Regional health authorities run supply depots where staff stack cartons of saline, dressings and paper by hand, up to 20 kg each, all shift. They want a palletizing cell: a robot arm with its control cabinet, base and short infeed conveyor. It takes cartons from the packing line and stacks them on either of two pallets. They buy by tender, at a middle price, and their own staff keep the cells running, so worn parts must come out with ordinary tools.

The depots are dusty and washed down around the machines. Staff walk past with pallet trucks. A stop, a power cut or a loss of air must not drop a carton at once. Cells move between depots. Later jobs will use other tools, held at any angle.

The maker is a machine builder with its own sheet-metal and machining shop. The volume can't pay for press tools or casting dies, and two fitters with a hoist build each cell.

| Target or limit | Value |
|---|---|
| Volume | 150 a year |
| Payload | 20 kg |
| Working radius, shoulder to wrist | 1460 mm |
| Rate | 7 cartons a minute |
| Cartons | 200 x 180 x 200 to 500 x 450 x 400 mm, closed tops |
| Pallets | two, 1200 x 1200 x 150 mm, stacked to 1900 mm above the floor |
| Packing line's height | 500 ± 10 mm |
| Floor, with pallets | 2.8 x 3.5 m |
| Mass | 500 kg |
| Pallet truck, conveyor moved apart | forks 160 wide, 550 over both, 80 high |
| Supply | 220 V single phase, 2.5 kW; air at 6 bar |
| Protection | IP54 |
| Tool face | ISO 9409-1-50-4-M6 |
| Contact with a person | noticed, and the arm stops |

The designer's answer:

**What the stack asks of the arm**

The hard load is 20 kg at 1460 mm: 286 N m at the shoulder before the arm weighs anything. The hard place is the pallet's far corner. With a pallet on each side of the cabinet, the centre of a 500 x 450 carton there lies 1419 mm from the base axis. Seven cartons a minute leave 8.6 s for each.

**An arm on a fixed pedestal**

A gantry over both pallets would reach every corner, but its frame would be over 2.4 m wide and 2.3 m high, and would have to be taken apart for each move between depots. A four-axis arm with parallel links keeps its gripper level for nothing, but can't hold another tool at any angle. I take six axes in series. The fourth, which rolls the forearm, stands still in palletizing; later jobs pay for it.

The links are 800 and 660 mm, which make the 1460. The shoulder stands 1245 above the floor, the tool runs 222 beside the base axis, and the cups hang 420 under the wrist. At the far corner the wrist can then be 409 above or below the shoulder, so the cups work from 416 to 1234 mm. That is two layers of the tallest carton (tops at 550 and 950), not a 1900 stack. Raising the shoulder by more than 134 loses the first layer. At this radius, with the pallets where they stand, even a 1900 stack of 500 x 450 cartons needs a lifting column with about 670 mm of stroke. It is a seventh driven axis, heavy and dear, so I leave it out and report the shortfall.

**Six joints from one scheme**

Each joint has a strain-wave reducer, a frameless 48 V motor, a brake, two encoder rings and a drive board in one T-shaped housing. The cables run through the middle. Ordinary reducer units are too wide for these barrels, so the gear sets come in cases made to order: 160 mm across for the shoulder's size 45.

- Shoulder: payload, gripper and last joint are about 30 kg, and 30 x 9.81 x 1.46 = 430 N m. The arm's own weight brings it to about 700, and a deep carton tilted by 60° to about 820 (estimates). The motor gives 6.8 x 160 x 0.75 = 816 N m, and the joint is rated 800.
- Base: about 95 kg m2 at full reach, brought to 100°/s in 0.3 s, asks 95 x 5.8 = 550 N m of a peak of 1100. It shares the shoulder's module.
- Elbow: 30 x 9.81 x 0.66 = 194 N m, about 350 with the forearm and a tilted carton; rated 390. The roll joint shares its module.
- Wrist pitch: a level gripper hangs under this axis and asks little. Tilting a carton whose centre is 200 under the cups asks about 120 N m at 60°, which is the rating.
- Tool turn: a 500 x 450 carton has 0.75 kg m2; the rated 28 N m would turn that alone at 37 rad/s2.

The brakes close without power. The shoulder's holds 10 x 160 = 1600 N m. Brake, bearings, seals and reducer come out without breaking a glued seat.

**Housings and links**

Two castings serve the four large and medium joints, 300 of each a year; the two wrist joints have one casting each. Milling these hollow T shapes from solid would turn most of the block into chips, and die casting needs the tools that the brief rules out. They are sand-cast in A356 with one core, then bored. Flanges, sleeves and bearing plates are turned from 6061.

Where the shoulder's output enters the base housing, five 8 mm dowels carry the torque: 1100 / (5 x 0.067) = 3.3 kN each, or 65 MPa. Both pieces are reamed together, so they must be replaced as a pair.

The links are drawn tubes, 100 x 5 and 90 x 4, glued and pinned to turned flanges. At 1100 N m the upper tube sees 1.1e6 / 33,800 = 33 MPa.

**Gripping a closed carton**

Neighbours on the pallet leave only the top free, so side clamps lose. The gripper has 48 bellows cups of 35 mm under two extruded vacuum chambers. The smallest carton covers 16 of them: 16 x 804 mm2 x 0.06 MPa = 770 N against a weight of 196. The swing adds 20 x 1.46 x 5.8 = 170 N sideways, which needs a friction of 170 / (770 - 196) = 0.3; a test on the depots' cartons must show it. Check valves shut the uncovered cups.

**A base that a truck can lift**

The base is a T of laser-cut S235 plate. On its spine alone, with jack screws 335 from the middle, 370 kg resists tipping with 1.2 kN m against the arm's 0.8. The crossbar puts one pair of jacks at 655, and raises this to about 1.7. Anchors take the rest.

Two openings, 227 and 228 wide and 85 high, take the forks. Above them only 35 mm of side wall and the 10 mm deck are left. Standing on its jacks, 1.64 m apart, the spine sees about 1.6 kN m there. Walls of 6 mm would reach some 200 MPa; 15 mm brings that to about 93. The openings' 3 mm corners and the welds beside them still need a fatigue sum.

The pedestal is a 200 x 8 square tube. Under 820 N m it leans so little that the wrist drops 0.13 mm. The cabinet round it is mostly 1.5 mm sheet, folded and welded, and carries none of the arm's load. A bulkhead parts the electrics from the pedestal's bay, which is open round the arm plate.

**Bringing the cartons in**

Twelve 50 mm rollers at a pitch of 75 keep a roller on each side of the centre of a 200 mm carton. Their tops are at 504. One gearmotor drives them by poly-V belts at 0.40 m/s. Sliding guides set the lane. The bed is folded 3 mm sheet on a stand of 40 mm square tube.

**Supply, cables and stopping**

The arm's supply gives 48 V x 42 A = 2016 W; with 120 W for controls and 120 W for the conveyor's motor that makes 2256 W. The 48 V cores are 6 mm2 as far as the elbow and 1.5 mm2 beyond, behind a second fuse. Air runs in a hose outside the arm, which allows the base and the tool half a turn each way; the model still gives both a full turn, and their ranges must be cut to that.

An emergency stop halts the conveyor and brakes the arm at once, and cuts the motors' and brakes' 48 V after 0.5 s. The valves stay as they are. A 4.5 l tank and non-return valves are to keep the vacuum for some five seconds when air fails.

**Order of building**

Each joint is built on the bench. The base is welded and bolted, and the pedestal set on it. The cabinet is fitted out, then lowered over the pedestal. The base and shoulder joints are joined, bolted to the foot from below and set on the pedestal with it. From there the arm grows outward, with the harness threaded before each joint closes and the covers last. Gripper, hose and conveyor follow.

**Check against the brief**

- Payload: to be tested. On paper the shoulder has about 12 % in hand with a level carton; a deep one tilted by 60° at full reach asks about 20 N m more than the rating. The four large and medium motors work near 22 kPa at the air gap at rated torque, which is high for a closed motor. So the controller rests long halts stretched out on the brakes; the rating needs a heat run.
- Working radius: met, 1460.
- Rate: to be tested. The longest swing, about 160°, takes 1.9 s; two of these, four lifts of about 0.9 s and 1 s for gripping make 8.4 of the 8.6 s. The scanners' stops come on top, and 0.2 s a carton hardly makes them good. Lifts that overlap the swings must win the time back.
- Cartons: met for size at conveyor and gripper, with lanes of 185 to 500 and 16 cups on the smallest. The controller grips a short carton with another close behind it off its centre, toward the stop, or the last cups would lift the next one too.
- Pallets to 1900: missed. At 1900 the cups reach 1013 from the base axis, just past the pallet's centre. The far corner is served only from 416 to 1234, and small cartons gripped at their centres are out of reach there at any height. I put it to the buyer: will lower stacks without these corners do, or shall the cell get the column, longer links and the stronger shoulder that these need, at a higher price and probably over 500 kg?
- Line height: met, 504.
- Floor: met, 2.54 x 3.17 m without the scanners. They must find room in what is left of the 2.8 x 3.5, and they watch a strip beyond it.
- Mass: not shown. The estimate is 430 to 480 kg of the 500, without the scanners; the pieces' masses have to be added up.
- Pallet truck: met, with 5 mm over the lowered forks.
- Supply: to be tested; 2.5 kW needs 90 % efficiency, or else a lower cap on the arm's power.
- IP54: to be tested, on joints and electrics; the pedestal's bay is open. So the valve and the pressure switch in it, the conveyor's motor and all sensors and valves outside the cabinet are bought to IP54, plugs included. The grilles, beacons, buttons, isolator, screen and service port in the cabinet's walls have no rating in the model yet, and must get one.
- Tool face: met. Any angle: met for lighter tools, up to 120 N m about the wrist's pitch axis and 28 about the tool's; a full, deep carton tilts by 60° at most, and by less at full reach.
- Contact: missed. Motor current and the two encoders can show it, but the base alone can swing the wrist at 2.5 m/s, so the site needs scanners that slow the arm. They must come with the cell, stand where no stack hides the floor from them and, through its safety relay, stop the arm before anyone is within reach. Their places, fields and wiring have to be worked out and the stopping distance measured, and each pallet fetched or truck led close by will cost some cartons.
- Carton held on failure: to be tested, with a leaky carton that the arm must set down in time.
- Worn parts out with ordinary tools: to be tested. The socket dowels and encoder rings need pullers, and the bearings a press. So the depots get shaft, glued rotor, bearings and bearing plate as one fitted spare, which is dearer but saves them pressing bearings; at the wrist the harness's plugs must still be unsoldered.
- Two fitters with a hoist: to be tried on the first cell; pedestal, cabinet and large joints are all lowered from above.
- Price: not costed.

The model that follows doesn't have the scanners yet. I hold its release until they are in and the buyer has answered on the stacks.

design.py (build123d, millimetres) builds the pieces and their assembly, and ends with product, the parts list, where each made piece names the folder of its shop programs. Its other words: bodies: what moves as one, the first standing still; joins: how the copies of a body hold; joints: a tree, each at 0 in the pose drawn; couples: gears, screws, belts and cables; cables: drawn only; order: each copy with the way it comes from, and how far; show: about six seconds of the product at work; stands: false if it is held, hung or bolted down; mounted: what a wall, door or bench holds; carries: the load of its use; yearly: how many are made in a year; spec: the ratings, loads, sizes and flows of such a product; drives: what moves each axis; tools: tool points with their payload; tolerances: datums, sizes and fits that matter, by piece. Part 1 of 5:

FILE: design.py
"""Palletizing cell: a six-axis arm of 20 kg and 1460 mm on a control cabinet, with its base and infeed conveyor."""

import math
from collections import defaultdict
from contextlib import contextmanager
from functools import cache

from build123d import *


class Sizes:
    def __init__(self, **sizes):
        vars(self).update(sizes)


# ---------------------------------------------------------------- sizes
# The origin lies on the floor under J1. The arm reaches toward -x, the door faces -y.

PITCH = {3: 0.5, 4: 0.7, 5: 0.8, 6: 1, 8: 1.25, 10: 1.5, 12: 1.75, 16: 2}
CLEAR = {3: 3.4, 4: 4.5, 5: 5.5, 6: 6.6, 8: 9, 10: 11, 12: 13.5, 16: 17.5}
HEAD = {3: 5.5, 4: 7, 5: 8.5, 6: 10, 8: 13, 10: 16, 12: 18, 16: 24}  # ISO 4762
FLATS = {3: 5.5, 4: 7, 5: 8, 6: 10, 8: 13, 10: 16, 12: 18, 16: 24}  # ISO 4017, ISO 4032
KEY = {3: 2.5, 4: 3, 5: 4, 6: 5, 8: 6, 10: 8, 12: 10, 16: 14}
NUT_H = {6: 5.2, 8: 6.8, 10: 8.4, 16: 14.8}
CLINCH_HOLE, CLINCH_M6_HOLE, STANDOFF_HOLE = 5.4, 8.7, 8.7  # self-clinching M4 nut, M6 nut and M6 standoff
G18, G14 = (9.7, 0.907), (13.2, 1.337)  # pipe threads G1/8 and G1/4: diameter, pitch
LEAD = 0.5  # lead-in chamfer of turned pieces
SLIP = 0.05  # play of a pilot, taken off the shaft
CENTRING = 0.02  # play of a pilot that centres the wave generator
DOWEL_PLAY = 0.1  # of a dowel's free end, where a pilot centres the piece and the dowel only clocks it
BOND, TUBE_BOND = 0.1, 0.35  # play of a glued seat, and of one in a tube's bore as drawn
M6_OVER = 0.012  # a ground dowel of class m6 is this much over its size
K5, GRIP, SOFT_GRIP = 0.01, 0.02, 0.1  # interference of a bearing's inner ring, of its outer ring, and of a plastic bush
TUBE_GRIP = 0.04  # interference of an output encoder ring on its turned aluminium tube
CLIP_GAP = 25  # degrees between a circlip's ends
SQUEEZE = 1  # of a rubber ring, on its diameter
SPRING_ROOM, SPRING_FREE, PRELOAD = 2, 3.2, 0.2  # a wave spring's fitted and free height, and how far it is drawn into its bearing

# Arm
UPPER_ARM, FOREARM = 800, 660
GAP = 1  # between a housing and the link that it turns
COLLAR_H, GEAR_FACE = 8, 6  # output flange: its collar, and the face that the reducer bears on
RUN_ON = 7  # of a housing's blank past its machined faces
CORED_ROOM = 3  # on the diameter, round a motor sleeve; a ledge that leaves less is bored
GASKET, GASKET_SET = 1, 0.8
FIN_PITCH, FIN_GAP, FIN_DEPTH = 10.7, 5, 5
RECESS_INSET, RECESS = 13, 1  # in the face of a finned cover
RADIAL_SCREWS, RADIAL_START = 8, 22.5  # round each socket
RADIAL_DOWELS = (0, 45, 135, 180, 225)  # degrees; they carry the torque, and fit one way only
FACE_SCREWS, FLANGE_T, FACE_DOWEL = 12, 7, (5, 12)  # a tube's flange, bolted on a housing's face
END_SCREWS, RELIEF = 8, 0.3  # an output flange that is bolted by its spigot's end, and the air at its shoulder
OUTPUT_SCREWS, GEAR_PILOT, SHAFT_TIP = 8, 3, 4
LINER_T, LINER_PLAY = 0.5, 0.3
LEAD_SLOT = 16  # in a motor sleeve; the motor's plug passes it
BOARD_T, RING_SEAT, RING_GAP = 1.6, 4, 1.4  # the encoder rings end 1.4 under the board, and 0.5 under their sensors
HEAT_BLOCK, HEAT_AT, HEAT_PAD, HEAT_POCKET = (40, 15), (-33, 12), 3, 1  # over a board's transistors

# The harness is two loose cores for 48 V and a control cable: 6 mm2 as far as J3, and 1.5 mm2 beyond
MAIN_HARNESS, LIGHT_HARNESS = Sizes(core=4.6, bus=4.5), Sizes(core=2.4, bus=4)

# What two joints share behind the reducer: J3 and J4, J1 and J2, J5 and J6. Bearings and seals are bore, outside, width; stack is the height of the motor's laminations;
# a clip is its groove's diameter and width, its free edge's diameter and its thickness; an encoder ring is bore, outside, its sensor's radius and its pole pairs
ARM_CORE = Sizes(
    name="Arm", own="Arm", tube=(28, 3), bore=29, wave_seat=36, wave_flats=33, wave_l=18, seal=(40, 62, 7), front=(40, 62, 12), rear=(40, 52, 7), tail=(25, 32, 4),
    front_name="6908", rear_name="6808", tail_name="6705", bearing_z=10, bore_clip=(65, 2.15, 57, 2), shaft_clip=(37.5, 1.85, 44, 1.75), wave_clip=(34, 1.85, 41, 1.75), spring=(3, 0.6, 150),
    rotor_seat=45, stack=26, turns=7, brake_seat=39, brake_flats=37, brake=(84, 20), brake_circle=74, brake_start=0, brake_screw=(4, 25), brake_nm=5, brake_watts=16, brake_grams=600,
    ring_seat=36, motor_ring=(41.4, 56, 24.3, 64), output_ring=(25, 34.2, 13.5, 32), slot_r=42, lead_r=43.6, notch=10, post_circle=99, post_start=60, board=(112, 0, 0), board_hole=19.5,
    harness=LIGHT_HARNESS, phase_d=2.4, phase_rows=1, grams=Sizes(front=112, rear=33, tail=8))
HEAVY_CORE = Sizes(**vars(ARM_CORE) | dict(  # the same bearings, seal and rings, with its own shaft, brake, posts and board
    own="Heavy", stack=36, brake=(96, 25), brake_circle=86, brake_screw=(4, 30), brake_nm=10, brake_watts=22, brake_grams=960, slot_r=48, lead_r=50, notch=12, post_circle=112, board=(126, 0, 0),
    harness=MAIN_HARNESS, phase_d=3, phase_rows=2))
WRIST_CORE = Sizes(
    name="Wrist", own="Wrist", tube=(16, 1.5), bore=17, wave_seat=24, wave_flats=22, wave_l=11, seal=(25, 37, 5), front=(25, 37, 7), rear=(25, 37, 7), tail=(15, 21, 4),
    front_name="6805", rear_name="6805", tail_name="6702", bearing_z=7, bore_clip=(39, 1.6, 33.5, 1.5), shaft_clip=(23.9, 1.3, 28.5, 1.2), wave_clip=(22.9, 1.3, 28, 1.2), spring=(2.5, 0.3, 45),
    rotor_seat=29, stack=26, turns=5, brake_seat=24.8, brake_flats=23.2, brake=(58, 18), brake_circle=53, brake_start=60, brake_screw=(3, 22), brake_nm=1.7, brake_watts=9, brake_grams=230,
    ring_seat=23, motor_ring=(30.8, 45, 18.4, 32), output_ring=(15, 29.8, 11.2, 32), slot_r=28.5, lead_r=30.5, notch=8, post_circle=53, post_start=0, board=(70, -3, 21), board_hole=14,
    harness=LIGHT_HARNESS, phase_d=2, phase_rows=1, grams=Sizes(front=22, rear=22, tail=4))
CORES = (HEAVY_CORE, ARM_CORE, WRIST_CORE)

# A joint's own frame: z along its axis from the output flange's shoulder to the cover, x along the side branch that takes the next link.
# The barrel is round at the output and flares to an oval cover, whose ends are centred "ahead" (toward the branch) and "behind".
# The barrels are too slim for catalogue reducers. Each gear set (circular spline 155, 135, 85 and 70 across for sizes 45, 40, 25 and 20) comes in a case made to order,
# with a crossed-roller bearing for tilt_nm. rated and peak are N m at the joint: within the gear's limits for mean and repeated torque,
# and within the motor's torque (motor_nm, for good) times the ratio at an efficiency of 0.75. kt is N m an ampere rms: at the joint's top speed the motor makes 41 V or less.
LARGE = Sizes(
    name="Large", core=HEAVY_CORE, nose=170, width=168, ahead=26, behind=7, flare=(100, 224), wall=5.5, rim=14, blend=6, top=245,
    branch_z=105, branch_x=125, branch_d=162, cover_h=20, cover_roof=8, cover_edge=10, cover_screw=(4, 20), cover_angles=(42, 122), fins=7, fin_start=4,
    spigot=134, spigot_l=20, pocket=102, radial=(6, 25), dowel=(8, 28), face_circle=146, face_screw=(6, 20), end_circle=118, end_screw=(8, 25), end_grip=10,
    gear_size=45, ratio=160, tilt_nm=1200, gear_d=160, gear_nose=135, gear_out=114, gear_z=18, gear_t=46, race=(136, 32), gear_circle=148, gear_screw=(6, 70), gear_screws=16, gear_dowel=(4, 24),
    out_circle=82, out_screw=(12, 30), out_dowel=FACE_DOWEL, flange_t=6, ledge_t=15, ledge_d=134, sleeve_d=128,
    stator=115, rotor=74, motor_nm=6.8, kt=0.18, watts=1900, rated=800, peak=1100, grams=Sizes(case=3500, output=2700, wave=750, stator=1750, rotor=720))
MEDIUM = Sizes(
    name="Medium", core=ARM_CORE, nose=148, width=148, ahead=13, behind=10, flare=(100, 172), wall=5, rim=14, blend=5, top=195,
    branch_z=78, branch_x=96, branch_d=140, cover_h=20, cover_roof=8, cover_edge=10, cover_screw=(4, 20), cover_angles=(42, 148), fins=6, fin_start=0,
    spigot=116, spigot_l=16, pocket=86, radial=(5, 25), dowel=(6, 24), face_circle=126, face_screw=(5, 16), end_circle=103, end_screw=(6, 20), end_grip=7,
    gear_size=40, ratio=160, tilt_nm=700, gear_d=138, gear_nose=117, gear_out=100, gear_z=45, gear_t=14, race=(112, 22), gear_circle=127, gear_screw=(5, 35), gear_screws=12, gear_dowel=(4, 24),
    out_circle=68, out_screw=(10, 25), out_dowel=FACE_DOWEL, flange_t=6, ledge_t=12, ledge_d=115, sleeve_d=110,
    stator=94, rotor=60, motor_nm=3.3, kt=0.2, watts=750, rated=390, peak=650, grams=Sizes(case=1600, output=1600, wave=550, stator=900, rotor=260))
SMALL = Sizes(
    name="Small", core=WRIST_CORE, nose=84, width=92, ahead=0, behind=20, flare=(22, 46), wall=4.5, rim=10, blend=3, top=176,
    branch_z=108, branch_x=58, branch_d=86, cover_h=20, cover_roof=3, cover_edge=6, cover_screw=(3, 16), cover_angles=(50, 130), fins=0, fin_start=0,
    spigot=62, spigot_l=12, pocket=48, radial=(4, 20), dowel=(4, 18),
    gear_size=20, ratio=100, tilt_nm=120, gear_d=76, gear_nose=60, gear_out=50, gear_z=15, gear_t=16, race=(61, 21), gear_circle=69, gear_screw=(3, 30), gear_screws=8, gear_dowel=(3, 18),
    out_circle=38, out_screw=(4, 16), out_dowel=(3, 8), flange_t=4, ledge_t=14, ledge_d=63, sleeve_d=60,
    stator=50, rotor=37, motor_nm=0.6, kt=0.075, watts=380, rated=28, peak=57, grams=Sizes(case=350, output=230, wave=70, stator=190, rotor=80))
PITCH_JOINT = Sizes(**vars(SMALL) | dict(  # J5, behind J6: the same sockets, round a gear one size up and a wider motor
    name="Pitch", nose=96, width=100, flare=(60, 96), branch_x=62,
    gear_size=25, ratio=120, tilt_nm=160, gear_d=88, gear_nose=72, gear_out=63, gear_z=33, gear_t=10, race=(69, 17), gear_circle=80, gear_screw=(4, 25), gear_screws=12, out_circle=37, out_screw=(6, 16),
    ledge_t=10, ledge_d=72, sleeve_d=71, stator=68, rotor=46, motor_nm=1.35, kt=0.115, watts=565, rated=120, peak=150, grams=Sizes(case=420, output=480, wave=130, stator=385, rotor=200)))
JOINT_SIZES = (LARGE, MEDIUM, PITCH_JOINT, SMALL)

for c in CORES:  # heights behind the reducer's back
    c.tip_z = -1 - c.wave_l - SHAFT_TIP
    c.plate_z = c.bearing_z + c.front[2] + 2
    c.stack_z = c.plate_z + c.turns + 1
    c.stack_end = c.stack_z + c.stack
    c.rear_z = c.stack_end + c.turns + 3
    c.brake_z = c.rear_z + c.rear[2] + SPRING_ROOM + 3
    c.ring_z = c.brake_z + c.brake[1] + 1
    c.post = c.brake[1] + 12
    c.board_z = c.brake_z + c.post
    c.end_z = c.board_z - RING_GAP
    c.liner_bore = c.tube[0] - 2 * c.tube[1] - LINER_PLAY - 2 * LINER_T
for s in JOINT_SIZES:
    s.back = s.gear_z + s.gear_t
    s.ledge_z = s.back + 2 * s.flange_t
    s.ledge_bored = s.ledge_d - s.sleeve_d < CORED_ROOM
    s.housing_h = s.top - s.cover_h - GASKET_SET
    s.pocket_h = s.spigot_l / 2 + s.dowel[0] / 2 + 1

# Link tubes (diameter, wall), and on each flange the height of the tube's end, of its band and pins, and of the plug's end
UPPER_TUBE, FORE_TUBE, TUBE_PIN = (100, 5), (90, 4), (6, 12)
SHOULDER_FLANGE, ELBOW_FLANGE, ROLL_FLANGE, WRIST_FLANGE = (20, 62, 76), (24, 65, 80), (32, 63, 80), (14, 37, 58)
BAND_W, HOSE_D, HOSE_OFF = 24, 16, 40  # the hose's centre above a tube

# Foot
FOOT_W, FOOT_T, FOOT_H, FOOT_NECK, FOOT_ROOM, FOOT_BORE = 196, 30, 70, 166, 136, 96
FOOT_SCREWS = [(i * 86, j * y) for y in (56, 84) for i in (1, -1) for j in (1, -1)]  # where a driver passes J1's branch
FOOT_DOWELS = [(64, 80), (-64, -80)]
FOOT_SLOT = (10, 8, 21)  # length, width and depth; the second dowel stands in it, and only clocks the foot
LID_W, LID_H, LID_Z, LID_TOP, LID_T, LID_SCREWS, LID_WINDOW = 86, 42, 25, 48, 2, (74, 30), (60, 26, 44)
SOCKET_Z, SOCKET_THREAD, SOCKET_D, SOCKET_L, PLUG_L = 17, 20, 23, 14, 62  # the arm's connector, under the hood

# Tool flange to ISO 9409-1-50-4-M6, stem and gripper
TOOL_D, TOOL_H, TOOL_RING, TOOL_CIRCLE, TOOL_PILOT = 63, 30, 76, 50, 31.5
STEM_D, STEM_L, STEM_FLANGE, STEM_CIRCLE, STEM_PILOT, STEM_CLAMPS, STEM_HOSE = 36, 168, 8, 25, 14, (48, 115), (36, 140)
BRIDGE = (108, 166, 12)
CHAMBER_L, CHAMBER_W, CHAMBER_H, CHAMBER_Y, CHAMBER_WALL, CHAMBER_FLOOR = 298, 110, 50, 70, 4, 6
BRIDGE_SCREW_X, BRIDGE_THREAD, CAP_T, CAP_SCREWS = 38, 10, 10, (97, 37)
CUP_PITCH, CUP_ROWS, CUP_COLUMNS, CUP_D, CUP_H, NIPPLE_H = 38, 3, 8, 35, 52, 9
EJECTOR_AT, SWITCH_AT, RELEASE_LEAD = (-134, 28), (-76, 28), (-20, 12)
SPLITTER_ANGLES, SPLITTER_Z, SPLITTER_REACH = (71, 5), -22, 20

# Base
DECK_Z, DECK_T, WALL_T, END_T = 130, 10, 6, 12
SIDE_T = 15  # the spine's side walls carry the cell across the fork openings when it stands on its jack screws
SPINE_X, SPINE_HALF = (-545, 770), 385
BAR_W, BAR_HALF, BAR_T = 250, 705, 6
BAR_RIBS, BAR_BOLT_OFF, BAR_BOLT_Z = (-330, 330), 20, 30  # a bolt on each side of a rib ties the crossbar to the spine
FORKS, FORK_H = ((-334, -107), (77, 305)), 85
BRACKET_W, BRACKET_L, BRACKET_H, BRACKET_T, BRACKET_SCREWS = 80, 82, 90, 10, (44, 68)
SPINE_BRACKET_Y, BAR_BRACKET_Y = 335, 655
HATCH, HATCH_AT, HATCH_SCREWS, PALLET_SENSOR_AT = (96, 80, 3), (-435, 62), (72, 56), (-510, 98)
WALL_SCREWS, DECK_SLITS, DECK_SLIT = ((-510, 28), (-361, 32), (-361, 98)), (-500, -366), (8, 104)
BAR_WINDOW, BAR_WINDOW_AT = (88, 38), (57, 52)
DECK_CABLE_AT, BAR_CABLE_AT = (-480, 335), (270, 30)  # the conveyor's cable keeps inside the base, out of the pallets' way

# Pedestal
PEDESTAL, PEDESTAL_WALL, PAD_W, PAD_T, ARM_PLATE_W = 200, 8, 310, 20, 220
PAD_BOLTS = [(i * 130, j * 130) for i in (-1, 0, 1) for j in (-1, 0, 1) if i or j]
GUSSET, GUSSET_Y = (50, 180, 8), 65

# Cabinet
SHEET, SILL_T, SILL_OUT, ROOF_Z = 1.5, 3, 20, 1070
CAB_BACK, CAB_FRONT, CAB_HALF, CAB_CORNER, CAB_CHAMFER = -297, 765, 180, 25, 25
SEAMS, SEAM_GAP, BULKHEAD_X = (-108, 103), 1.5, 170
SILL_BAR = (BULKHEAD_X - 5, BULKHEAD_X + 20)  # across the sill, for the bulkhead's lower seam
SLOPE_X, SLOPE_Z = 520, 825  # where the console's slope leaves the roof, and meets the front
CAB_Z, WALL_TOP = DECK_Z + SILL_T, ROOF_Z - SHEET
DOOR_X, DOOR_Z, DOOR_CUT, DOOR_GAP, DOOR_DEPTH = (205, 720), (163, 1032), 216, 3, 15
FRAME_Y, FRAME_T, FRAME_LAP, DOOR_FOAM = -161, 2, 20, 6  # the door's rim sinks 2 into the foam
CAM_DEPTH = CAB_HALF + FRAME_Y + FRAME_T
HINGE_Z, HINGE_SCREWS, HINGE_OFF, LOCK_X, LOCK_Z = (273, 860), (29, 30), 5, 676, (245, 663)
BAY_X, BAY_SCREW_PITCH, BAY_SCREW_Y, SILL_SCREW_Y = sum(SEAMS) / 2, 170, CAB_HALF - 14, CAB_HALF + 11
SILL_SCREWS = [(x, j * SILL_SCREW_Y) for x in (-258, -130, 125, 425, 725) for j in (-1, 1)] + [(CAB_BACK - 11, 0)]
FASCIA, SCREEN, SCREEN_AT, SCREEN_SCREWS = (290, 306, 4), (246, 186), 32, (266, 200)
BUTTON_ROW, STOP_AT, BUTTONS_AT, BUTTON_HOLE = -116, -100, (-10, 45, 100), 22.3  # 22 mm devices to IEC 60947-5-1
ISOLATOR_Z, VENT_Z, VENT, VENT_SCREWS, VENT_HOLE = 565, 232, 130, 105, 112  # a 120 mm fan's holes
PORT_AT, MAINS_Z, EXHAUST_AT = (115, 750), 190, (400, 930)
LAMP_AT = [(372, -120), (372, 120)]
HOOD, HOOD_X = (137, 220, 66), -237
HOOD_SCREWS = [(HOOD_X + x, j * (HOOD[1] / 2 + 10)) for x in (45, 100) for j in (-1, 1)]
HARNESS_X, HOSE_AT = -200, (60, 140)
REGULATOR_Z, REGULATOR_SCREWS, AIR_PORTS, CONVEYOR_PORT, VALVE_AT = 497, 44, ((-70, 435), (-70, 378)), (80, 200), (135, 600)
GROMMETS, GROMMET_HOLE, EARTH_AT, BONDS_AT = ((135, 980), (135, 230)), 32, (-60, 240), ((-20, 240), (-100, 600))  # in the bulkhead
# The cables through the upper and the lower grommet: place across and up, and diameter
WAYS = ({"minus": (0, -2, MAIN_HARNESS.core), "plus": (-6, -2, MAIN_HARNESS.core), "bus": (6, -2, MAIN_HARNESS.bus), "gripper": (3, 7, 4)},
        {"earth": (-6, 7, 4), "valve": (0, 9, 4), "tank": (6, 7, 4), "near pallet": (-8, 0, 4), "far pallet": (8, 0, 4), "conveyor": (0, -5, 8)})
TANK_D, TANK_L, TANK_AT, TANK_STUDS, TANK_FOOT, TANK_PORTS = 140, 330, (-80, 790), 370, 3, (-110, -60, 110)  # inside the end panel
DOOR_BOND_AT, PEDESTAL_BOND_AT = (270, 520), (20, 400)
BACKPLATE, BACKPLATE_AT, BACKPLATE_POSTS, BACKPLATE_OFF = (450, 610, 3), (465, 505), (420, 580), 15
RAIL_L, RAILS_AT, RAIL_SCREWS = 380, (250, -268), (-180, 0, 180)  # top-hat rail 35 x 7.5 to IEC 60715
# Electrics: place on the backplate, then width, height and depth
SCREWED_UNITS = {"Controller": ((-80, 60), (200, 140, 60)), "Mains filter": ((115, 105), (90, 50, 45)), "Shunt regulator": ((115, 15), (90, 50, 45)), "Arm supply": ((-20, -131), (295, 127, 62))}
RAIL_UNITS = {"IO module": ((-152, 250), (70, 90, 100)), "Control supply": ((-92, 250), (40, 90, 100)), "Safety relay": ((-44, 250), (45, 90, 100)), "Conveyor drive": ((112, 250), (50, 90, 100)),
              "Breaker": ((160, 250), (36, 90, 70)), "Terminal block": ((90, -268), (150, 50, 45)), "Fuse holder": ((-30, -268), (54, 58, 65)), "Conveyor contactor": ((-90, -268), (45, 58, 57)),
              "Arm terminals": ((-150, -268), (50, 50, 60))}
CONTACTOR, CONTACTORS_AT = (45, 90, 85), ((8, 250), (57, 250))

# Conveyor, about its own centre
CONVEYOR_AT = (-1215, -215)
CONV_L, CONV_HALF, CONV_Z, CONV_FLANGE, CONV_T = 900, 310, (413, 532), 45, 3
ROLLERS, ROLLER_PITCH, ROLLER_D, ROLLER_Z, HEAD_D, HEAD_L = 12, 75, 50, 479, 43, 47
BELT_W, BELT_T, LANES, DRIVEN_ROLLER, BELT_NOTCH = 7, 2, (-294, -283, -272), 3, (100, 15)
LEG, LEG_WALL, LEG_X, LEG_Z, LEG_PLATE, LEG_BOLT = 40, 2, 370, 130, (120, 45, 5), 45
LEG_Y, PLUG_T = CONV_HALF - CONV_FLANGE / 2 - 2, 15
LOW_RAIL_Z, HIGH_RAIL_Z = 150, 300
TIE_X, TIE_Z, TIE_D, TIE_THREAD = 437, 428, 12, 15  # the tie bar leaves 25 to the first roller, so that it can't nip a finger
STOP_TOP, STOP_LIP, STOP_BOLTS = 548, 16, ((TIE_X, TIE_Z), (366, 510), (385, 510))
STOP_EARS = ((419, 445, 24), (494, 523, 95))  # from, to and length
NIP_STRIP, NIP_Z = (12, 562, 3), 484  # leaves 4 to the last roller
GUIDE_L, GUIDE_X, GUIDE_Y, GUIDE_Z, GUIDE_STRIP, GUIDE_RAIL, GUIDE_SCREWS = 880, -35, (230, 100), 556, (10, 50), (15, 30), (-400, -200, 0, 200, 400)
POST_X, POST_W, POST_T, POST_H, POST_Y, ROD_D, GUIDE_RODS = 330, 30, 6, 72, 302, 10, (100, 230)  # lanes of 270 to 500, and down to 185 with the posts turned round
EYE_X, STOP_EYE_X, EYE_H = 380, 434, 60
MOTOR_PLATE_X, MOTOR_PLATE_Z, MOTOR_AT, MOTOR_FACE, PULLEY_D = -65, 205, (-157, 275), -258, 60
MOTOR_PLATE_T, MOTOR_PLATE_FLANGES, MOTOR_EAR = 5, (34, 28), (127, 37, 90)  # the ear's reach, and its width at tip and root
RIBS, RIB_PITCH, RIB_ANGLE, RIB_DEPTH, RIB_ROOT = 3, 2.34, 40, 2, 0.5  # poly-V section PJ, ISO 9982
GUARD_W, GUARD_POSTS, MOTOR_SCREWS, MOTOR_T, FINGER_GAP = 185, 110, 73.5, 6, 3
TIE_PLATE, TIE_SLOTS = (240, 300), 150
BOX_PLATE_X, BOX_HANGERS, BOX_Y, BOX, BOX_AT, BOX_SCREWS = (-28, 272), (47, 240), 262, (220, 140, 42), (122, 295), (190, 120)
BOX_THREAD, BOX_BOND_AT = 11, (-12, 385)


# ---------------------------------------------------------------- features that many pieces share
ON, UNDER = (Align.CENTER, Align.CENTER, Align.MIN), (Align.CENTER, Align.CENTER, Align.MAX)
FLIP = Rot(180, 0, 0)


def seat(at, out, along=None):
    """A place on a face: its z points out of the face."""
    return Plane(at, x_dir=along, z_dir=out).location


def circle_of(d, count, z=0, start=0):
    return [Rot(0, 0, start + k * 360 / count) * Pos(d / 2, 0, z) for k in range(count)]


def round_about(d, count, z, start=0):
    """Places on a cylinder, looking outward."""
    return [at * Rot(0, 90, 0) for at in circle_of(d, count, z, start)]


def corners(x, y, z=0):
    return [Pos(i * x / 2, j * y / 2, z) for i in (-1, 1) for j in (-1, 1)]


def within(frame, places):
    return [frame * at for at in places]


def flipped(places):
    return [at * FLIP for at in places]


def outline(points, plane=Plane.XY):
    """A polygon; a point's third number rounds that corner."""
    if sum(a[0] * b[1] - a[1] * b[0] for a, b in zip(points, [*points[1:], points[0]])) < 0:
        points = points[::-1]
    with BuildSketch() as sketch:
        Polygon(*[p[:2] for p in points], align=None)
        for x, y, radius in (p for p in points if len(p) == 3):
            fillet(sketch.vertices().sort_by_distance((x, y, 0))[0], radius)
    return plane * sketch.sketch


def turned(points, lead=LEAD):
    """Half a section through (diameter, z), with a chamfer on each square outer corner."""
    points = [Vector(d / 2, z) for d, z in points]
    way = math.copysign(1, sum(a.cross(b).Z for a, b in zip(points, [*points[1:], points[0]])))
    section = []
    for before, p, after in zip([points[-1], *points], points, [*points[1:], points[0]]):
        a, b = p - before, after - p
        size = min(lead, 0.3 * a.length, 0.3 * b.length)
        square = size > 0.1 and p.X > 0 and abs(a.dot(b)) < 1e-6 and way * a.cross(b).Z > 0
        section += [p - a.normalized() * size, p + b.normalized() * size] if square else [p]
    return outline([(p.X, p.Y) for p in section], Plane.XZ)


def annulus(bore, outside, z0, z1, lead=LEAD):
    return turned([(bore, z0), (outside, z0), (outside, z1), (bore, z1)], lead)


def bent(points, t, r, plane):
    """The section of a bent sheet: one face runs through the points, the metal lies to their left, and r is the inside radius."""
    points = [Vector(*p) for p in points]
    ways = [(b - a).normalized() for a, b in zip(points, points[1:])]
    right, left = [], []
    for p, a, b in zip(points, [ways[0], *ways], [*ways, ways[-1]]):
        q = p + Vector(-(a + b).Y, (a + b).X) * (t / (1 + a.dot(b)))
        turn = a.cross(b).Z
        radii = [(), ()] if abs(turn) < 1e-6 else [(r + t,), (r,)] if turn > 0 else [(r,), (r + t,)]
        right.append((p.X, p.Y, *radii[0]))
        left.append((q.X, q.Y, *radii[1]))
    return outline(right + left[::-1], plane)


def flange(plane, a, b, angle, length, t, trim=(0, 0)):
    """Folds a flange up from the edge a-b of the sheet on plane, at an inside radius of t. trim slants its ends at b and a. Gives the flange's plane."""
    a, b = plane.from_local_coords(a), plane.from_local_coords(b)
    up, width = plane.z_dir * t, (b - a).length
    axis = Axis(a + up * 2, a - b)
    revolve(Face(Wire.make_polygon([a, b, b + up, a + up])), axis, angle)
    after = Plane(b + up * 2 - (up * 2).rotate(axis, angle), x_dir=axis.direction, z_dir=plane.z_dir.rotate(axis, angle))
    extrude(outline([(0, 0), (width, 0), (width - trim[1], length), (trim[0], length)], after), t)
    return after


def drill(places, d, depth):
    with Locations(*places):
        Cylinder(d / 2, depth, align=UNDER, mode=Mode.SUBTRACT)


def tap(places, d, depth):
    """Blind threads, with the core hole three pitches deeper."""
    drill(places, d, depth)
    drill(places, round(d - PITCH[d], 1), depth + 3 * PITCH[d])


def countersink(places, d, depth):
    """For ISO 10642 screws whose heads lie 0.5 under the face."""
    top = 1.12 * d + 0.5
    with Locations(*[at * Pos(0, 0, 1) for at in places]):
        Cone(CLEAR[d] / 2, top + 1, top + 1 - CLEAR[d] / 2, align=UNDER, mode=Mode.SUBTRACT)
    drill(places, CLEAR[d], depth)


def window(places, w, h, depth, r=2):
    with BuildSketch(*places) as sketch:
        SlotOverall(max(w, h), 2 * r, 90 * (h > w)) if 2 * r == min(w, h) else RectangleRounded(w, h, r)
    extrude(sketch.sketch, -depth, mode=Mode.SUBTRACT)


def block(x, y, z, mode=Mode.ADD):
    with Locations((x[0], y[0], z[0])):
        Box(x[1] - x[0], y[1] - y[0], z[1] - z[0], align=Align.MIN, mode=mode)


def hexagon(flats, z0, z1, mode=Mode.ADD):
    with BuildSketch(Plane.XY.offset(z0)) as sketch:
        RegularPolygon(flats / 2, 6, major_radius=False)
    extrude(sketch.sketch, z1 - z0, mode=mode)


def double_d(d, flats, z):
    with BuildSketch(Plane.XY.offset(z)) as sketch:
        Circle(d / 2)
        Rectangle(flats, d + 2, mode=Mode.INTERSECT)
    return sketch.sketch


def oval(width, ahead, behind, z=0):
    with BuildSketch(Plane.XY.offset(z)) as sketch:
        with Locations(((ahead - behind) / 2, 0)):
            SlotCenterToCenter(ahead + behind, width) if ahead + behind else Circle(width / 2)
    return sketch.sketch


def ease(z, z0, z1):
    t = min(max((z - z0) / (z1 - z0), 0), 1)
    return t * t * (3 - 2 * t)


# ---------------------------------------------------------------- standard parts
def shank(d, length):
    tip = min(0.12 * d, 0.6)
    return [(d, tip - length), (d - 2 * tip, -length), (0, -length)]


@cache
def make_cap_screw(d, length):
    with BuildPart() as screw:
        revolve(turned([(0, d), (HEAD[d] - 0.2 * d, d), (HEAD[d], 0.9 * d), (HEAD[d], 0), (d, 0), *shank(d, length)], 0))
        hexagon(KEY[d], 0.45 * d, d, Mode.SUBTRACT)
    return screw.part


@cache
def make_countersunk_screw(d, length):
    with BuildPart() as screw:
        revolve(turned([(0, 0), (2.24 * d, 0), (d, -0.62 * d), *shank(d, length)], 0))
        hexagon(KEY[d - 1] if d > 3 else 2, -0.44 * d, 0, Mode.SUBTRACT)
    return screw.part


@cache
def make_button_screw(d, length):
    head = 1.9 * d if d < 6 else 1.75 * d
    with BuildPart() as screw:
        revolve(turned([(0, 0.55 * d), (0.8 * d, 0.55 * d), (0.9 * head, 0.22 * d), (head, 0.08 * d), (head, 0), (d, 0), *shank(d, length)], 0))
        hexagon(0.6 * d, 0.22 * d, d, Mode.SUBTRACT)
    return screw.part


@cache
def make_bolt(d, length):
    with BuildPart() as bolt:
        revolve(turned([(0, 0), (d, 0), *shank(d, length)], 0))
        hexagon(FLATS[d], 0, 0.64 * d)
    return bolt.part


@cache
def make_nut(d, flats=None, height=None):
    with BuildPart() as nut:
        hexagon(flats or FLATS[d], 0, height or NUT_H[d])
        Hole(d / 2)
    return nut.part


@cache
def make_dowel(d, length):
    with BuildPart() as pin:
        revolve(annulus(0, d, 0, length, 0.1 * d))
    return pin.part


@cache
def make_pull_dowel(d, length):
    """DIN 7979, m6: the tapped hole in its outer end takes the puller."""
    with BuildPart() as pin:
        add(make_dowel(d + M6_OVER, length))
        drill([Pos(0, 0, length)], 3.3 if d > 5 else 2.5, 8)
    return pin.part


@cache
def make_ring(bore, outside, height, lead=0.3):
    """Washers, bearing rings, bushes and plain sleeves."""
    with BuildPart() as ring:
        revolve(annulus(bore, outside, 0, height, lead))
    return ring.part


@cache
def make_clip(clip):
    """A circlip without lugs, for a groove to DIN 471 or DIN 472."""
    groove, _, edge, t = clip
    with BuildPart() as ring:
        revolve(annulus(*sorted((groove, edge)), 0, t, 0), revolution_arc=360 - CLIP_GAP)
    return ring.part


def track(bore, outside, width, play):
    d = bore + 0.32 * (outside - bore) + play
    return [(d, 0), (d, 0.3 * width), (d - 0.12 * (outside - bore), width / 2), (d, 0.7 * width), (d, width)]


@cache
def make_inner_ring(bore, outside, width):
    with BuildPart() as ring:
        revolve(turned([(bore, width), (bore, 0), *track(bore, outside, width, 0)]))
    return ring.part


@cache
def make_outer_ring(bore, outside, width):
    """With the balls and seals."""
    with BuildPart() as ring:
        revolve(turned([(outside, width), (outside, 0), *track(bore, outside, width, 0.06)]))
    return ring.part


@cache
def make_clinch_nut(d=4, hole=CLINCH_HOLE, outside=7.9, height=2):
    with BuildPart() as nut:
        revolve(turned([(d, -0.9), (hole, -0.9), (hole, 0), (outside, 0), (outside, height), (d, height)], 0))
    return nut.part


@cache
def make_weld_stud():
    with BuildPart() as stud_:
        revolve(turned([(0, 0), (7.5, 0), (7.5, 1), (6, 1), (6, 12), (0, 12)], 0.3))
    return stud_.part


@cache
def make_gland(thread, bore):
    with BuildPart() as gland:
        revolve(turned([(0, -8), (thread, -8), (thread, 7), (thread + 5, 7), (thread + 5, 20), (thread, 25), (0, 25)]))
        hexagon(thread + 4, 0, 3.5)
        Hole(bore / 2)
    return gland.part


# ---------------------------------------------------------------- joint modules
def barrel_section(s, z, inset=0):
    """The housing's outline at height z, or the room's at inset from it."""
    t = ease(z, *s.flare)
    r, points = (s.nose + (s.width - s.nose) * ease(z, GAP, s.flare[1])) / 2 - inset, []
    for k in range(32):
        x, y = -math.cos(k * math.pi / 16), -math.sin(k * math.pi / 16)
        centre = t * (s.ahead if x > 0 else -s.behind)
        reach = r / abs(y) if abs(x) * r < abs(centre * y) else centre * x + math.sqrt(r * r - (centre * y) ** 2)
        points.append((reach * x, reach * y, z))
    return Wire([Edge.make_spline(points, periodic=True, parameters=list(range(33)))])


def barrel(s, z0, z1, inset=lambda z: 0):
    count = round((z1 - z0) / (s.wall * 1.6))
    return Solid.make_loft([barrel_section(s, z := z0 + (z1 - z0) * k / count, inset(z)) for k in range(count + 1)])


def mouth(s):
    """The branch's socket. In every socket z points out of the mouth, and x to the dowel."""
    return seat((s.branch_x, 0, s.branch_z), (1, 0, 0), (0, 1, 0))


@cache
def housing_skin(s):
    """Barrel and branch, blended; all three ends run on past their faces."""
    with BuildPart() as skin:
        add(barrel(s, GAP - RUN_ON, s.housing_h + RUN_ON))
        with Locations(mouth(s) * Pos(0, 0, RUN_ON) * Rot(0, 0, 90)):
            Cylinder(s.branch_d / 2, s.branch_x + RUN_ON - 8, align=UNDER)
        fillet(skin.edges(Select.NEW), s.blend)
    return skin.part


@cache
def housing_room(s, stock=0):
    """What the core leaves hollow, with stock on the bores"""
    floor, neck = s.ledge_z + s.ledge_t, s.branch_d - 2 * s.wall
    ledge = (s.nose - s.ledge_d) / 2 + 2
    wall = lambda z: s.wall + (ledge - s.wall) * (1 - ease(z, floor - 4, floor + 22)) + (s.rim - s.wall) * ease(z, s.housing_h - 2.4 * s.rim, s.housing_h - 0.6 * s.rim)
    bore, socket, cone, past = s.gear_d - 2 * stock, s.spigot - 2 * stock, neck - s.spigot + 1, 4 * RUN_ON
    throat = s.ledge_d - 2 * stock * s.ledge_bored
    with BuildPart() as branch:
        add(mouth(s) * revolve(turned([(0, past), (socket, past), (socket, 2 * stock * cone / (cone - 1) - s.spigot_l - 1), (neck, -s.spigot_l - 1 - cone), (neck, 12 - s.branch_x), (0, 12 - s.branch_x)], 0), mode=Mode.PRIVATE))
        Cylinder(s.nose / 2 - 1, floor + 5, align=ON, mode=Mode.SUBTRACT)
    with BuildPart() as room:
        add(barrel(s, floor - 2, s.housing_h + past, wall))
        revolve(turned([(0, GAP - past), (bore, GAP - past), (bore, s.ledge_z - 1.5 * stock), (throat, s.ledge_z - stock), (throat, floor + 8), (0, floor + 8)], 0))
        add(branch.part)
    return room.part


def lead_in(s, frame):
    with Locations(frame * Pos(0, 0, 1)):
        Cone(s.spigot / 2 - 1, s.spigot / 2 + 1.5, 2.5, align=UNDER, mode=Mode.SUBTRACT)


def radial_screws(s, d):
    return round_about(d, RADIAL_SCREWS, -s.spigot_l / 2, RADIAL_START)


def radial_dowels(s, d, angles=RADIAL_DOWELS):
    return [at for angle in angles for at in round_about(d, 1, -s.spigot_l / 2, angle)]


def socket_holes(s, frame, outside, angles=RADIAL_DOWELS):
    """The countersinks and dowel holes of a socket for the spigot of size s."""
    depth = (outside - s.spigot) / 2 + 1
    countersink(within(frame, radial_screws(s, outside)), s.radial[0], depth)
    drill(within(frame, radial_dowels(s, outside + 2, angles)), s.dowel[0], depth + 1)


def spigot_holes(s):
    depth = (s.spigot - s.pocket) / 2 + 1
    drill(radial_screws(s, s.spigot), s.radial[0], depth)
    drill(radial_dowels(s, s.spigot), s.dowel[0], depth)


def face_screws(s, z):
    return circle_of(s.face_circle, FACE_SCREWS, z, 180 / FACE_SCREWS)


def face_thread(s):
    return s.face_screw[1] - FLANGE_T + 2


def end_screws(s, z):
    return circle_of(s.end_circle, END_SCREWS, z, 180 / END_SCREWS)


def end_thread(s):
    return s.end_screw[1] - s.end_grip + 2


def cover_screws(s, z):
    r = (s.width - s.rim) / 2
    return [Pos(centre + r * math.cos(math.radians(a)), side * r * math.sin(math.radians(a)), z) for a, centre in zip(s.cover_angles, (s.ahead, -s.behind)) for side in (1, -1)]


def gear_screws(s, z):
    return circle_of(s.gear_circle, s.gear_screws, z, 180 / s.gear_screws)


def ledge_thread(s):
    return s.gear_screw[1] - s.gear_t - 2 * s.flange_t + 1.5


def gear_dowel(s, z):
    """Clocks sleeve, plate and reducer to the housing."""
    return circle_of(s.gear_circle, 1, z, 90)


@cache
def bored_housing(s):
    with BuildPart() as housing:
        add(housing_skin(s))
        block((-s.width, s.branch_x), (-s.width, s.width), (GAP, s.housing_h), Mode.INTERSECT)
        add(housing_room(s), mode=Mode.SUBTRACT)
        with Locations((0, 0, GAP - 1)):
            Cone(s.gear_d / 2 + 1.5, s.gear_d / 2 - 1, 2.5, align=ON, mode=Mode.SUBTRACT)
        lead_in(s, mouth(s))
        tap(flipped(gear_screws(s, s.ledge_z)), s.gear_screw[0], ledge_thread(s))
        drill(flipped(gear_dowel(s, s.ledge_z)), s.gear_dowel[0], 2 * s.gear_dowel[0] + 1)
        tap(cover_screws(s, s.housing_h), s.cover_screw[0], 2 * s.cover_screw[0] + 1)
    return housing.part


@cache
def make_housing(s):
    """Its branch takes a spigot, with screws and dowels all round."""
    with BuildPart() as housing:
        add(bored_housing(s))
        socket_holes(s, mouth(s), s.branch_d)
    return housing.part


@cache
def make_faced_housing(s):
    """The same casting for J2 and J3: the upper arm's flange is bolted on the branch's face."""
    with BuildPart() as housing:
        add(bored_housing(s))
        tap(within(mouth(s), face_screws(s, 0)), s.face_screw[0], face_thread(s))
        drill(within(mouth(s), circle_of(s.face_circle, 1)), FACE_DOWEL[0], FACE_DOWEL[1] / 2 + 1)
    return housing.part


def cover_seat(s):
    """Height of the counterbores' floor above the cover's rim."""
    return s.cover_h * 0.6 if s.fins else s.cover_h / 2


def heat_pocket(s):
    with BuildSketch(Pos(*HEAT_AT, s.cover_h - s.cover_roof)) as pocket:
        RectangleRounded(HEAT_BLOCK[0] + 7, HEAT_BLOCK[1] + 0.4, 3)
    return pocket.sketch


@cache
def make_cover(s):
    with BuildPart() as cover:
        extrude(oval(s.width, s.ahead, s.behind), s.cover_h)
        fillet(cover.edges().group_by(Axis.Z)[-1], s.cover_edge)
        extrude(oval(s.width - 2 * s.rim, s.ahead, s.behind), s.cover_h - s.cover_roof, mode=Mode.SUBTRACT)
        if s.fins:
            with Locations(*[(s.fin_start + k * FIN_PITCH, 0, s.cover_h) for k in range(s.fins)]):
                Box(FIN_GAP, s.width + 2, FIN_DEPTH, align=UNDER, mode=Mode.SUBTRACT)
            extrude(oval(s.width - 2 * RECESS_INSET, s.ahead, s.behind, s.cover_h), -RECESS, mode=Mode.SUBTRACT)
            extrude(heat_pocket(s), HEAT_POCKET, mode=Mode.SUBTRACT)
        drill(cover_screws(s, s.cover_h), CLEAR[s.cover_screw[0]], s.cover_h)
        drill(cover_screws(s, s.cover_h), 2 * s.cover_screw[0], s.cover_h - cover_seat(s))
    return cover.part


@cache
def make_cover_gasket(s):
    with BuildPart() as gasket:
        extrude(oval(s.width - 1, s.ahead, s.behind), GASKET)
        extrude(oval(s.width - 2 * s.rim, s.ahead, s.behind), GASKET, mode=Mode.SUBTRACT)
        drill(cover_screws(s, GASKET), CLEAR[s.cover_screw[0]], GASKET)
    return gasket.part


def pad_z(s):
    return s.back + s.core.board_z + BOARD_T


@cache
def make_heat_block(s):
    """Bonded into the cover with heat-conducting epoxy, it leads the bridge's heat from the gap pad to the fins"""
    with BuildPart() as heat_block:
        Box(*HEAT_BLOCK, s.top - s.cover_roof + HEAT_POCKET - pad_z(s) - HEAT_PAD, align=ON)
    return heat_block.part


@cache
def make_gap_pad():
    """The transistors sink 1 into it."""
    with BuildPart() as gap_pad:
        Box(*HEAT_BLOCK, HEAT_PAD, align=ON)
    return gap_pad.part


def out_dowel(s, z):
    """Clocks the output flange to the reducer."""
    return circle_of(s.out_circle, 1, z, 180 / OUTPUT_SCREWS)


def output_blank(s, shoulder):
    """Bolted to the reducer; its spigot goes into the next link, and its bore takes the cable tube"""
    (tube, wall), seat_d = s.core.tube, s.core.tail[0] + BOND
    floor, spigot, step = s.pocket_h - s.spigot_l, s.spigot - SLIP, s.gear_d - 8
    with BuildPart() as flange_:
        revolve(turned([(tube - 2 * wall, floor), (s.pocket, floor), (s.pocket, -s.spigot_l), (spigot, -s.spigot_l), (spigot, shoulder), (s.gear_d - 2, shoulder), (s.gear_d - 2, 3), (step, 3), (step, COLLAR_H),
                        (s.gear_out, COLLAR_H), (s.gear_out, GEAR_FACE), (seat_d, GEAR_FACE), (seat_d, -1 - LINER_T), (tube - 2 * wall, -1 - LINER_T)]))
        drill(circle_of(s.out_circle, OUTPUT_SCREWS, GEAR_FACE), CLEAR[s.out_screw[0]], GEAR_FACE - floor)
        drill(out_dowel(s, GEAR_FACE), s.out_dowel[0] + DOWEL_PLAY, s.out_dowel[1] / 2 + 1)
    return flange_.part


@cache
def make_output_flange(s):
    with BuildPart() as flange_:
        add(output_blank(s, 0))
        spigot_holes(s)
    return flange_.part


@cache
def make_bolted_output_flange(s):
    """For J1 and J4: the foot and the forearm are bolted against the spigot's end."""
    with BuildPart() as flange_:
        add(output_blank(s, RELIEF))
        tap(flipped(end_screws(s, -s.spigot_l)), s.end_screw[0], end_thread(s))
        drill(flipped(circle_of(s.end_circle, 1, -s.spigot_l)), FACE_DOWEL[0], FACE_DOWEL[1] / 2 + 1)
    return flange_.part


@cache
def make_cable_tube(s):
    """Guards the harness from the fast shaft, and brings the output's angle back to the board; its tail runs in a ball bearing"""
    c = s.core
    (d, wall), end_d, tail, top = c.tube, c.tail[0] - CENTRING, s.back + c.ring_z - 1, s.back + c.end_z - 1
    with BuildPart() as tube:
        revolve(turned([(d - 2 * wall, -1), (end_d, -1), (end_d, GEAR_FACE), (d, GEAR_FACE), (d, tail), (end_d, tail), (end_d, top), (d - 2 * wall, top)], 0.3))
    return tube.part


@cache
def make_cable_liner(s):
    """Keeps the twisting harness off the metal; its collar is caught under the tube."""
    c = s.core
    with BuildPart() as liner:
        revolve(annulus(c.liner_bore, c.liner_bore + 2 * LINER_T, s.pocket_h - s.spigot_l - 1, s.back + c.end_z - 1.2, 0))
        revolve(annulus(c.liner_bore + LINER_T, c.tail[0] - 0.5, -1 - LINER_T, -1, 0))
    return liner.part


def post_places(c, z):
    return circle_of(c.post_circle, 3, z, c.post_start)


def brake_screws(c, z):
    return circle_of(c.brake_circle, 3, z, c.brake_start)


def brake_thread(c):
    return c.brake_screw[1] - c.brake[1] + 1.5


def open_slot(width, r, z):
    """From r outward, along y."""
    with BuildSketch(Pos(0, r + 20, z)) as slot:
        SlotCenterToCenter(40, width, 90)
    return slot.sketch


@cache
def make_motor_sleeve(s):
    """The stepped cup for stator and rear bearing, from the reducer's back. The bearing plate centres it, and its slot clocks the stator by its leads"""
    c = s.core
    flange_d, lip = s.gear_d - 1, c.rear_z + c.rear[2] + SPRING_ROOM
    with BuildPart() as sleeve:
        revolve(turned([(s.stator, s.flange_t), (flange_d, s.flange_t), (flange_d, 2 * s.flange_t), (s.sleeve_d, 2 * s.flange_t), (s.sleeve_d, c.brake_z), (c.rear[1] - 7, c.brake_z), (c.rear[1] - 7, lip),
                        (c.rear[1], lip), (c.rear[1], c.rear_z), (s.stator - 4, c.rear_z), (s.stator - 4, c.stack_end), (s.stator, c.stack_end)]))
        drill(gear_screws(s, 2 * s.flange_t), CLEAR[s.gear_screw[0]], s.flange_t)
        drill(gear_dowel(s, 2 * s.flange_t), s.gear_dowel[0] + 0.2, s.flange_t)
        tap(brake_screws(c, c.brake_z), c.brake_screw[0], brake_thread(c))
        tap(post_places(c, c.brake_z), 3, 6)
        extrude(open_slot(LEAD_SLOT, c.slot_r, c.brake_z), c.stack_end + 1 - c.brake_z, mode=Mode.SUBTRACT)
    return sleeve.part


def groove(clip, d, z):
    """For a clip that lies under z, in a face of diameter d: its two diameters and its two heights."""
    return d, clip[0], z - clip[1], z


def cut_grooves(grooves):
    for d, floor, z0, z1 in grooves:
        revolve(annulus(*sorted((floor, d + math.copysign(1, d - floor))), z0, z1, 0), mode=Mode.SUBTRACT)


def plate_grooves(c):
    return [groove(c.bore_clip, c.front[1] - GRIP, c.bearing_z)]


def gear_pilot(s):
    return s.gear_out + 8


@cache
def make_bearing_plate(s):
    """Holds the lip seal, and the front bearing between a shoulder and a clip. Its pilot in the reducer is turned in one chucking with that bore"""
    c = s.core
    pilot, bore, shoulder = gear_pilot(s) - CENTRING, c.front[1] - GRIP, c.bearing_z + c.front[2]
    with BuildPart() as plate:
        revolve(turned([(bore, 0), (s.gear_out + 1, 0), (s.gear_out + 1, -GEAR_PILOT), (pilot, -GEAR_PILOT), (pilot, 0), (s.gear_d - 1, 0), (s.gear_d - 1, s.flange_t), (s.stator - SLIP, s.flange_t),
                        (s.stator - SLIP, c.plate_z), (c.front[1] - 4, c.plate_z), (c.front[1] - 4, shoulder), (bore, shoulder)]))
        cut_grooves(plate_grooves(c))
        drill(gear_screws(s, s.flange_t), CLEAR[s.gear_screw[0]], s.flange_t)
        drill(gear_dowel(s, s.flange_t), s.gear_dowel[0] + 0.2, s.flange_t)
    return plate.part

def shaft_steps(c):
    """Each diameter of the motor shaft, and the height at which it ends; the bearing seats are k5."""
    return [(c.wave_seat - CENTRING, -1), (c.front[0] + K5, c.bearing_z + c.front[2]), (c.front[0] + 3, c.stack_z - 3), (c.rotor_seat + 4, c.stack_z), (c.rotor_seat - SLIP, c.stack_end + 4),
            (c.rear[0] + 3, c.rear_z), (c.rear[0] + K5, c.rear_z + c.rear[2] + 1), (c.brake_seat - SLIP, c.ring_z), (c.ring_seat + GRIP, c.ring_z + RING_SEAT)]


def shaft_grooves(c):
    return [groove(c.wave_clip, c.wave_seat - CENTRING, -1 - c.wave_l), groove(c.shaft_clip, c.front[0] + K5, c.bearing_z)]


@cache
def make_motor_shaft(c):
    """Hollow, with two flats for the wave generator and two for the brake, and the tail bearing in its end"""
    z, points, end, tail = c.tip_z, [], c.ring_z + RING_SEAT, c.tail[1] - K5
    for d, top in shaft_steps(c):
        points, z = [*points, (d, z), (d, top)], top
    with BuildPart() as shaft:
        revolve(turned([(c.bore, c.tip_z), *points, (tail, end), (tail, end - c.tail[2]), (c.bore, end - c.tail[2])], 0.3))
        cut_grooves(shaft_grooves(c))
        for flats, heights in ((c.wave_flats, (c.tip_z, -3)), (c.brake_flats, (c.brake_z + 1, c.ring_z))):
            for side in (1, -1):
                block(sorted((side * flats / 2, side * c.rotor_seat)), (-c.rotor_seat, c.rotor_seat), heights, Mode.SUBTRACT)
    return shaft.part


@cache
def make_rotor_ring(c):
    """The rotor's clamp ring, glued on behind it"""
    with BuildPart() as ring:
        revolve(annulus(c.rotor_seat, c.rotor_seat + 6, 0, 4, 0.3))
    return ring.part


def race(s, d, play=0):
    """The V of the crossed rollers, which stands out from the diameter d."""
    (tip, z), half = s.race, (s.race[0] - s.gear_out) / 2 + play / 2
    return [(d, z - half), (tip + 2 * play, z), (d, z + half)]


@cache
def make_reducer_case(s):
    """Circular spline, with the outer ring of the crossed-roller bearing."""
    bore, step = s.gear_out + 0.2, s.back - GEAR_PILOT - 0.5
    with BuildPart() as case:
        revolve(turned([(bore, COLLAR_H + 1), (s.gear_nose, COLLAR_H + 1), (s.gear_nose, s.gear_z), (s.gear_d - SLIP, s.gear_z), (s.gear_d - SLIP, s.back), (gear_pilot(s), s.back), (gear_pilot(s), step),
                        (bore, step), *race(s, bore, 0.2)[::-1]], 0.3))
        drill(gear_screws(s, s.back), CLEAR[s.gear_screw[0]], s.gear_t)
        drill(gear_dowel(s, s.back), s.gear_dowel[0] + 0.2, 5)
    return case.part


def output_thread(s):
    return s.out_screw[1] - GEAR_FACE + s.pocket_h - s.spigot_l + 2


@cache
def make_reducer_output(s):
    """Flexspline cup, with the inner ring of the crossed-roller bearing."""
    c, d = s.core, s.gear_out - SLIP
    floor, recess = s.back - c.wave_l - 3, c.wave_clip[2] + 3
    with BuildPart() as output:
        revolve(turned([(c.bore + 1, GEAR_FACE), (d, GEAR_FACE), *race(s, d), (d, s.back - 1), (d - 2, s.back - 1), (d - 2, floor), (recess, floor), (recess, s.back + c.tip_z - 1), (c.bore + 1, s.back + c.tip_z - 1)]))
        drill(flipped(circle_of(s.out_circle, OUTPUT_SCREWS, GEAR_FACE)), s.out_screw[0], output_thread(s))
        drill(flipped(out_dowel(s, GEAR_FACE)), s.out_dowel[0] + M6_OVER, s.out_dowel[1] / 2 + 1)
    return output.part


@cache
def make_wave_generator(s):
    c = s.core
    with BuildPart() as cam:
        revolve(annulus(0, s.gear_out - 2.2, -1 - c.wave_l, -1))
        extrude(double_d(c.wave_seat, c.wave_flats + SLIP, -1 - c.wave_l), c.wave_l, mode=Mode.SUBTRACT)
        drill([Pos(0, 0, -1)], c.wave_seat + 0.8, 2.2)
    return cam.part


@cache
def make_stator(s):
    c, bore, coil = s.core, s.rotor + 1, s.stator - 5
    with BuildPart() as stator:
        revolve(turned([(bore + 3, -c.turns), (coil, -c.turns), (coil, 0), (s.stator - SLIP, 0), (s.stator - SLIP, c.stack), (coil, c.stack), (coil, c.stack + c.turns), (bore + 3, c.stack + c.turns), (bore + 3, c.stack), (bore, c.stack), (bore, 0), (bore + 3, 0)], 0.6))
    return stator.part


def make_rotor(s):
    return make_ring(s.core.rotor_seat, s.rotor, s.core.stack, LEAD)


def make_wiper(s):
    """Stretched over the output flange, and squeezed in the housing's bore."""
    return make_ring(s.gear_d - 8 - SQUEEZE / 2, s.gear_d + SQUEEZE, 4, 1)


def make_lip_seal(c):
    bore, outside, width = c.seal
    return make_ring(bore - SQUEEZE / 2, outside + SQUEEZE / 4, width, LEAD)


@cache
def make_wave_spring(c):
    """Four waves, which press on the rear bearing's outer ring."""
    r, (width, t, _) = (c.rear[1] - 1) / 2, c.spring
    crests = [(x * r, (SPRING_ROOM + PRELOAD - t) * (k % 2)) for k, x in enumerate((-1.1, -0.7, 0, 0.7, 1.1))]
    with BuildPart() as spring:
        extrude(outline([*crests, *[(x, z + t) for x, z in crests[::-1]]], Plane.XZ), r + 1, both=True)
        revolve(annulus(2 * (r - width), 2 * r, -1, SPRING_FREE, 0), mode=Mode.INTERSECT)
    return spring.part


@cache
def make_output_encoder_ring(c):
    """Pressed over the tube's end; a puller's claws pass under its rim."""
    (bore, outside, *_), low, top = c.output_ring, c.ring_z + RING_SEAT + 0.5 - c.end_z, 0
    hub = bore - CENTRING - TUBE_GRIP
    with BuildPart() as ring:
        revolve(turned([(hub, low), (bore + 2.5, low), (bore + 2.5, -2.5), (outside, -2.5), (outside, top), (c.liner_bore, top), (c.liner_bore, -1), (hub, -1)], 0.3))
    return ring.part


@cache
def make_brake(c):
    """Coil, springs and armature; the wrist's has a notch for each board post."""
    d, h = c.brake
    with BuildPart() as brake:
        revolve(annulus(c.brake_seat + 1, d, 0, h))
        revolve(annulus(0, c.brake_circle - 7, 2, 7, 0), mode=Mode.SUBTRACT)
        drill(brake_screws(c, h), CLEAR[c.brake_screw[0]], h)
        drill(post_places(c, h), 6.4, h)
    return brake.part


@cache
def make_brake_disc(c):
    with BuildPart() as disc:
        revolve(annulus(0, c.brake_circle - 8, 2.1, 6.9))
        extrude(double_d(c.brake_seat, c.brake_flats + SLIP, 0), 7, mode=Mode.SUBTRACT)
    return disc.part


@cache
def make_motor_encoder_ring(c):
    """Pressed on the shaft by its hub; a puller's claws pass under its rim."""
    (bore, outside, *_), top = c.motor_ring, c.end_z - c.ring_z
    with BuildPart() as ring:
        revolve(turned([(c.ring_seat, 0), (bore + 3, 0), (bore + 3, top - 3), (outside, top - 3), (outside, top), (bore, top), (bore, RING_SEAT), (c.ring_seat, RING_SEAT)], 0.3))
    return ring.part


@cache
def make_board_post(c):
    with BuildPart() as post:
        hexagon(5, 0, c.post)
        revolve(turned([(0, 0), (3, 0), *shank(3, 5)], 0))
        drill([Pos(0, 0, c.post)], 3, 8)
    return post.part


def sockets(c):
    """A drive board's plugs as (x, y, pitch), for 48 V and for the control cable: toward its centre, and toward the branch; then the motor's and the brake's.
    The arm's lie and the wrist's stand; z is the height at which their leads run, and over the crest of the motor's."""
    if c is HEAVY_CORE:
        return Sizes(upright=False, centre=[(12, -28, 7.2), (-9, -28, 0)], edge=[(48, -9, 7.2), (48, 11, 0)], motor=(-30, 45, 5.7), brake=(14, 49), z=BOARD_T + 4.5, over=24)
    if c is ARM_CORE:
        return Sizes(upright=False, centre=[(11, -28, -5), (-8, -28, 0)], edge=[(48, -9, 7.2), (48, 11, 0)], motor=(-30, 37, 3.5), brake=(13, 43), z=BOARD_T + 3.5, over=12)
    return Sizes(upright=True, centre=[(14, -23, -5), (-1, -27, 0)], edge=[(15.5, 21, 5), (10, 11.5, 0)], motor=(-36, 22, 3.5), brake=(-11, 30.5), z=BOARD_T + 25, over=22)


def notch_r(c):
    """The motor's and the brake's leads are laid into a notch in the board's edge."""
    return c.brake[0] / 2 - 4 + c.notch / 2


@cache
def make_drive_board(c):
    """Bridge, controller, bus, brake switch and both encoder sensors"""
    with BuildPart() as board:
        extrude(oval(*c.board), BOARD_T)
        Hole(c.board_hole / 2)
        drill(post_places(c, BOARD_T), 3.2, BOARD_T)
        extrude(open_slot(c.notch, notch_r(c), 0), BOARD_T, mode=Mode.SUBTRACT)
        if c is HEAVY_CORE:  # the pegs of the motor's socket
            x, y, pitch = sockets(c).motor
            drill([Pos(x + side * pitch, y - 8.9, BOARD_T) for side in (-1, 1)], 3, BOARD_T)
    return board.part


def strands(h):
    """The harness's minus, plus and control cable: its place across a cable tube, and its diameter."""
    half = h.core + h.bus / 2 + 0.8
    cores = [(half - 1.5 * h.core - 0.8, h.core), (half - h.core / 2, h.core)]
    return [*(cores if h is MAIN_HARNESS else cores[::-1]), (h.bus / 2 - half, h.bus)]


def plug_pin(plugs, k, along_x=True):
    """Where strand k leaves a pair of plugs."""
    x, y, pitch = plugs[k // 2]
    return (x + (k - 0.5) * pitch, y) if along_x else (x, y - (k - 0.5) * pitch)


@cache
def make_harness_grip(c):
    """A rubber comb in the board's hole. Each strand is pushed into its slot, so that the twist stays in the cable tube and off the plugs."""
    d = c.board_hole
    with BuildPart() as grip:
        revolve(turned([(0, -0.8), (d + 1, -0.8), (d + 1, 0), (d, 0), (d, BOARD_T), (d + 2, BOARD_T), (d + 2, BOARD_T + 2), (0, BOARD_T + 2)], 0))
        for k, (x, size) in enumerate(strands(c.harness)):
            to = plug_pin(sockets(c).centre, k)
            with BuildSketch(Pos(x, 0, -1) * Rot(0, 0, math.degrees(math.atan2(to[1], to[0] - x)))) as slot:
                add(oval(size, d, 0))
            extrude(slot.sketch, BOARD_T + 4, mode=Mode.SUBTRACT)
    return grip.part


# ---------------------------------------------------------------- foot, links and tool flange
FOOT_MOUTH, LID_SEAT = Pos(0, 0, FOOT_H), seat((0, -FOOT_W / 2, LID_Z), (0, -1, 0), (1, 0, 0))
FOOT_SOCKET, FOOT_FLOOR = seat((-FOOT_W / 2, 0, SOCKET_Z), (-1, 0, 0)), FOOT_H - LARGE.spigot_l


def foot_boss():
    with BuildSketch(Plane.XY.offset(FOOT_T)) as boss:
        Circle(FOOT_NECK / 2)
        Rectangle(LID_W, FOOT_W / 2, align=(Align.CENTER, Align.MAX))
        fillet(boss.vertices().filter_by_position(Axis.Y, 1 - FOOT_W / 2, -1), 10.5)
    return boss.sketch


def foot_slot():
    """It points at the first dowel."""
    (x0, y0), (x, y) = FOOT_DOWELS
    with BuildSketch(Pos(x, y)) as slot:
        SlotOverall(*FOOT_SLOT[:2], math.degrees(math.atan2(y0 - y, x0 - x)))
    return slot.sketch
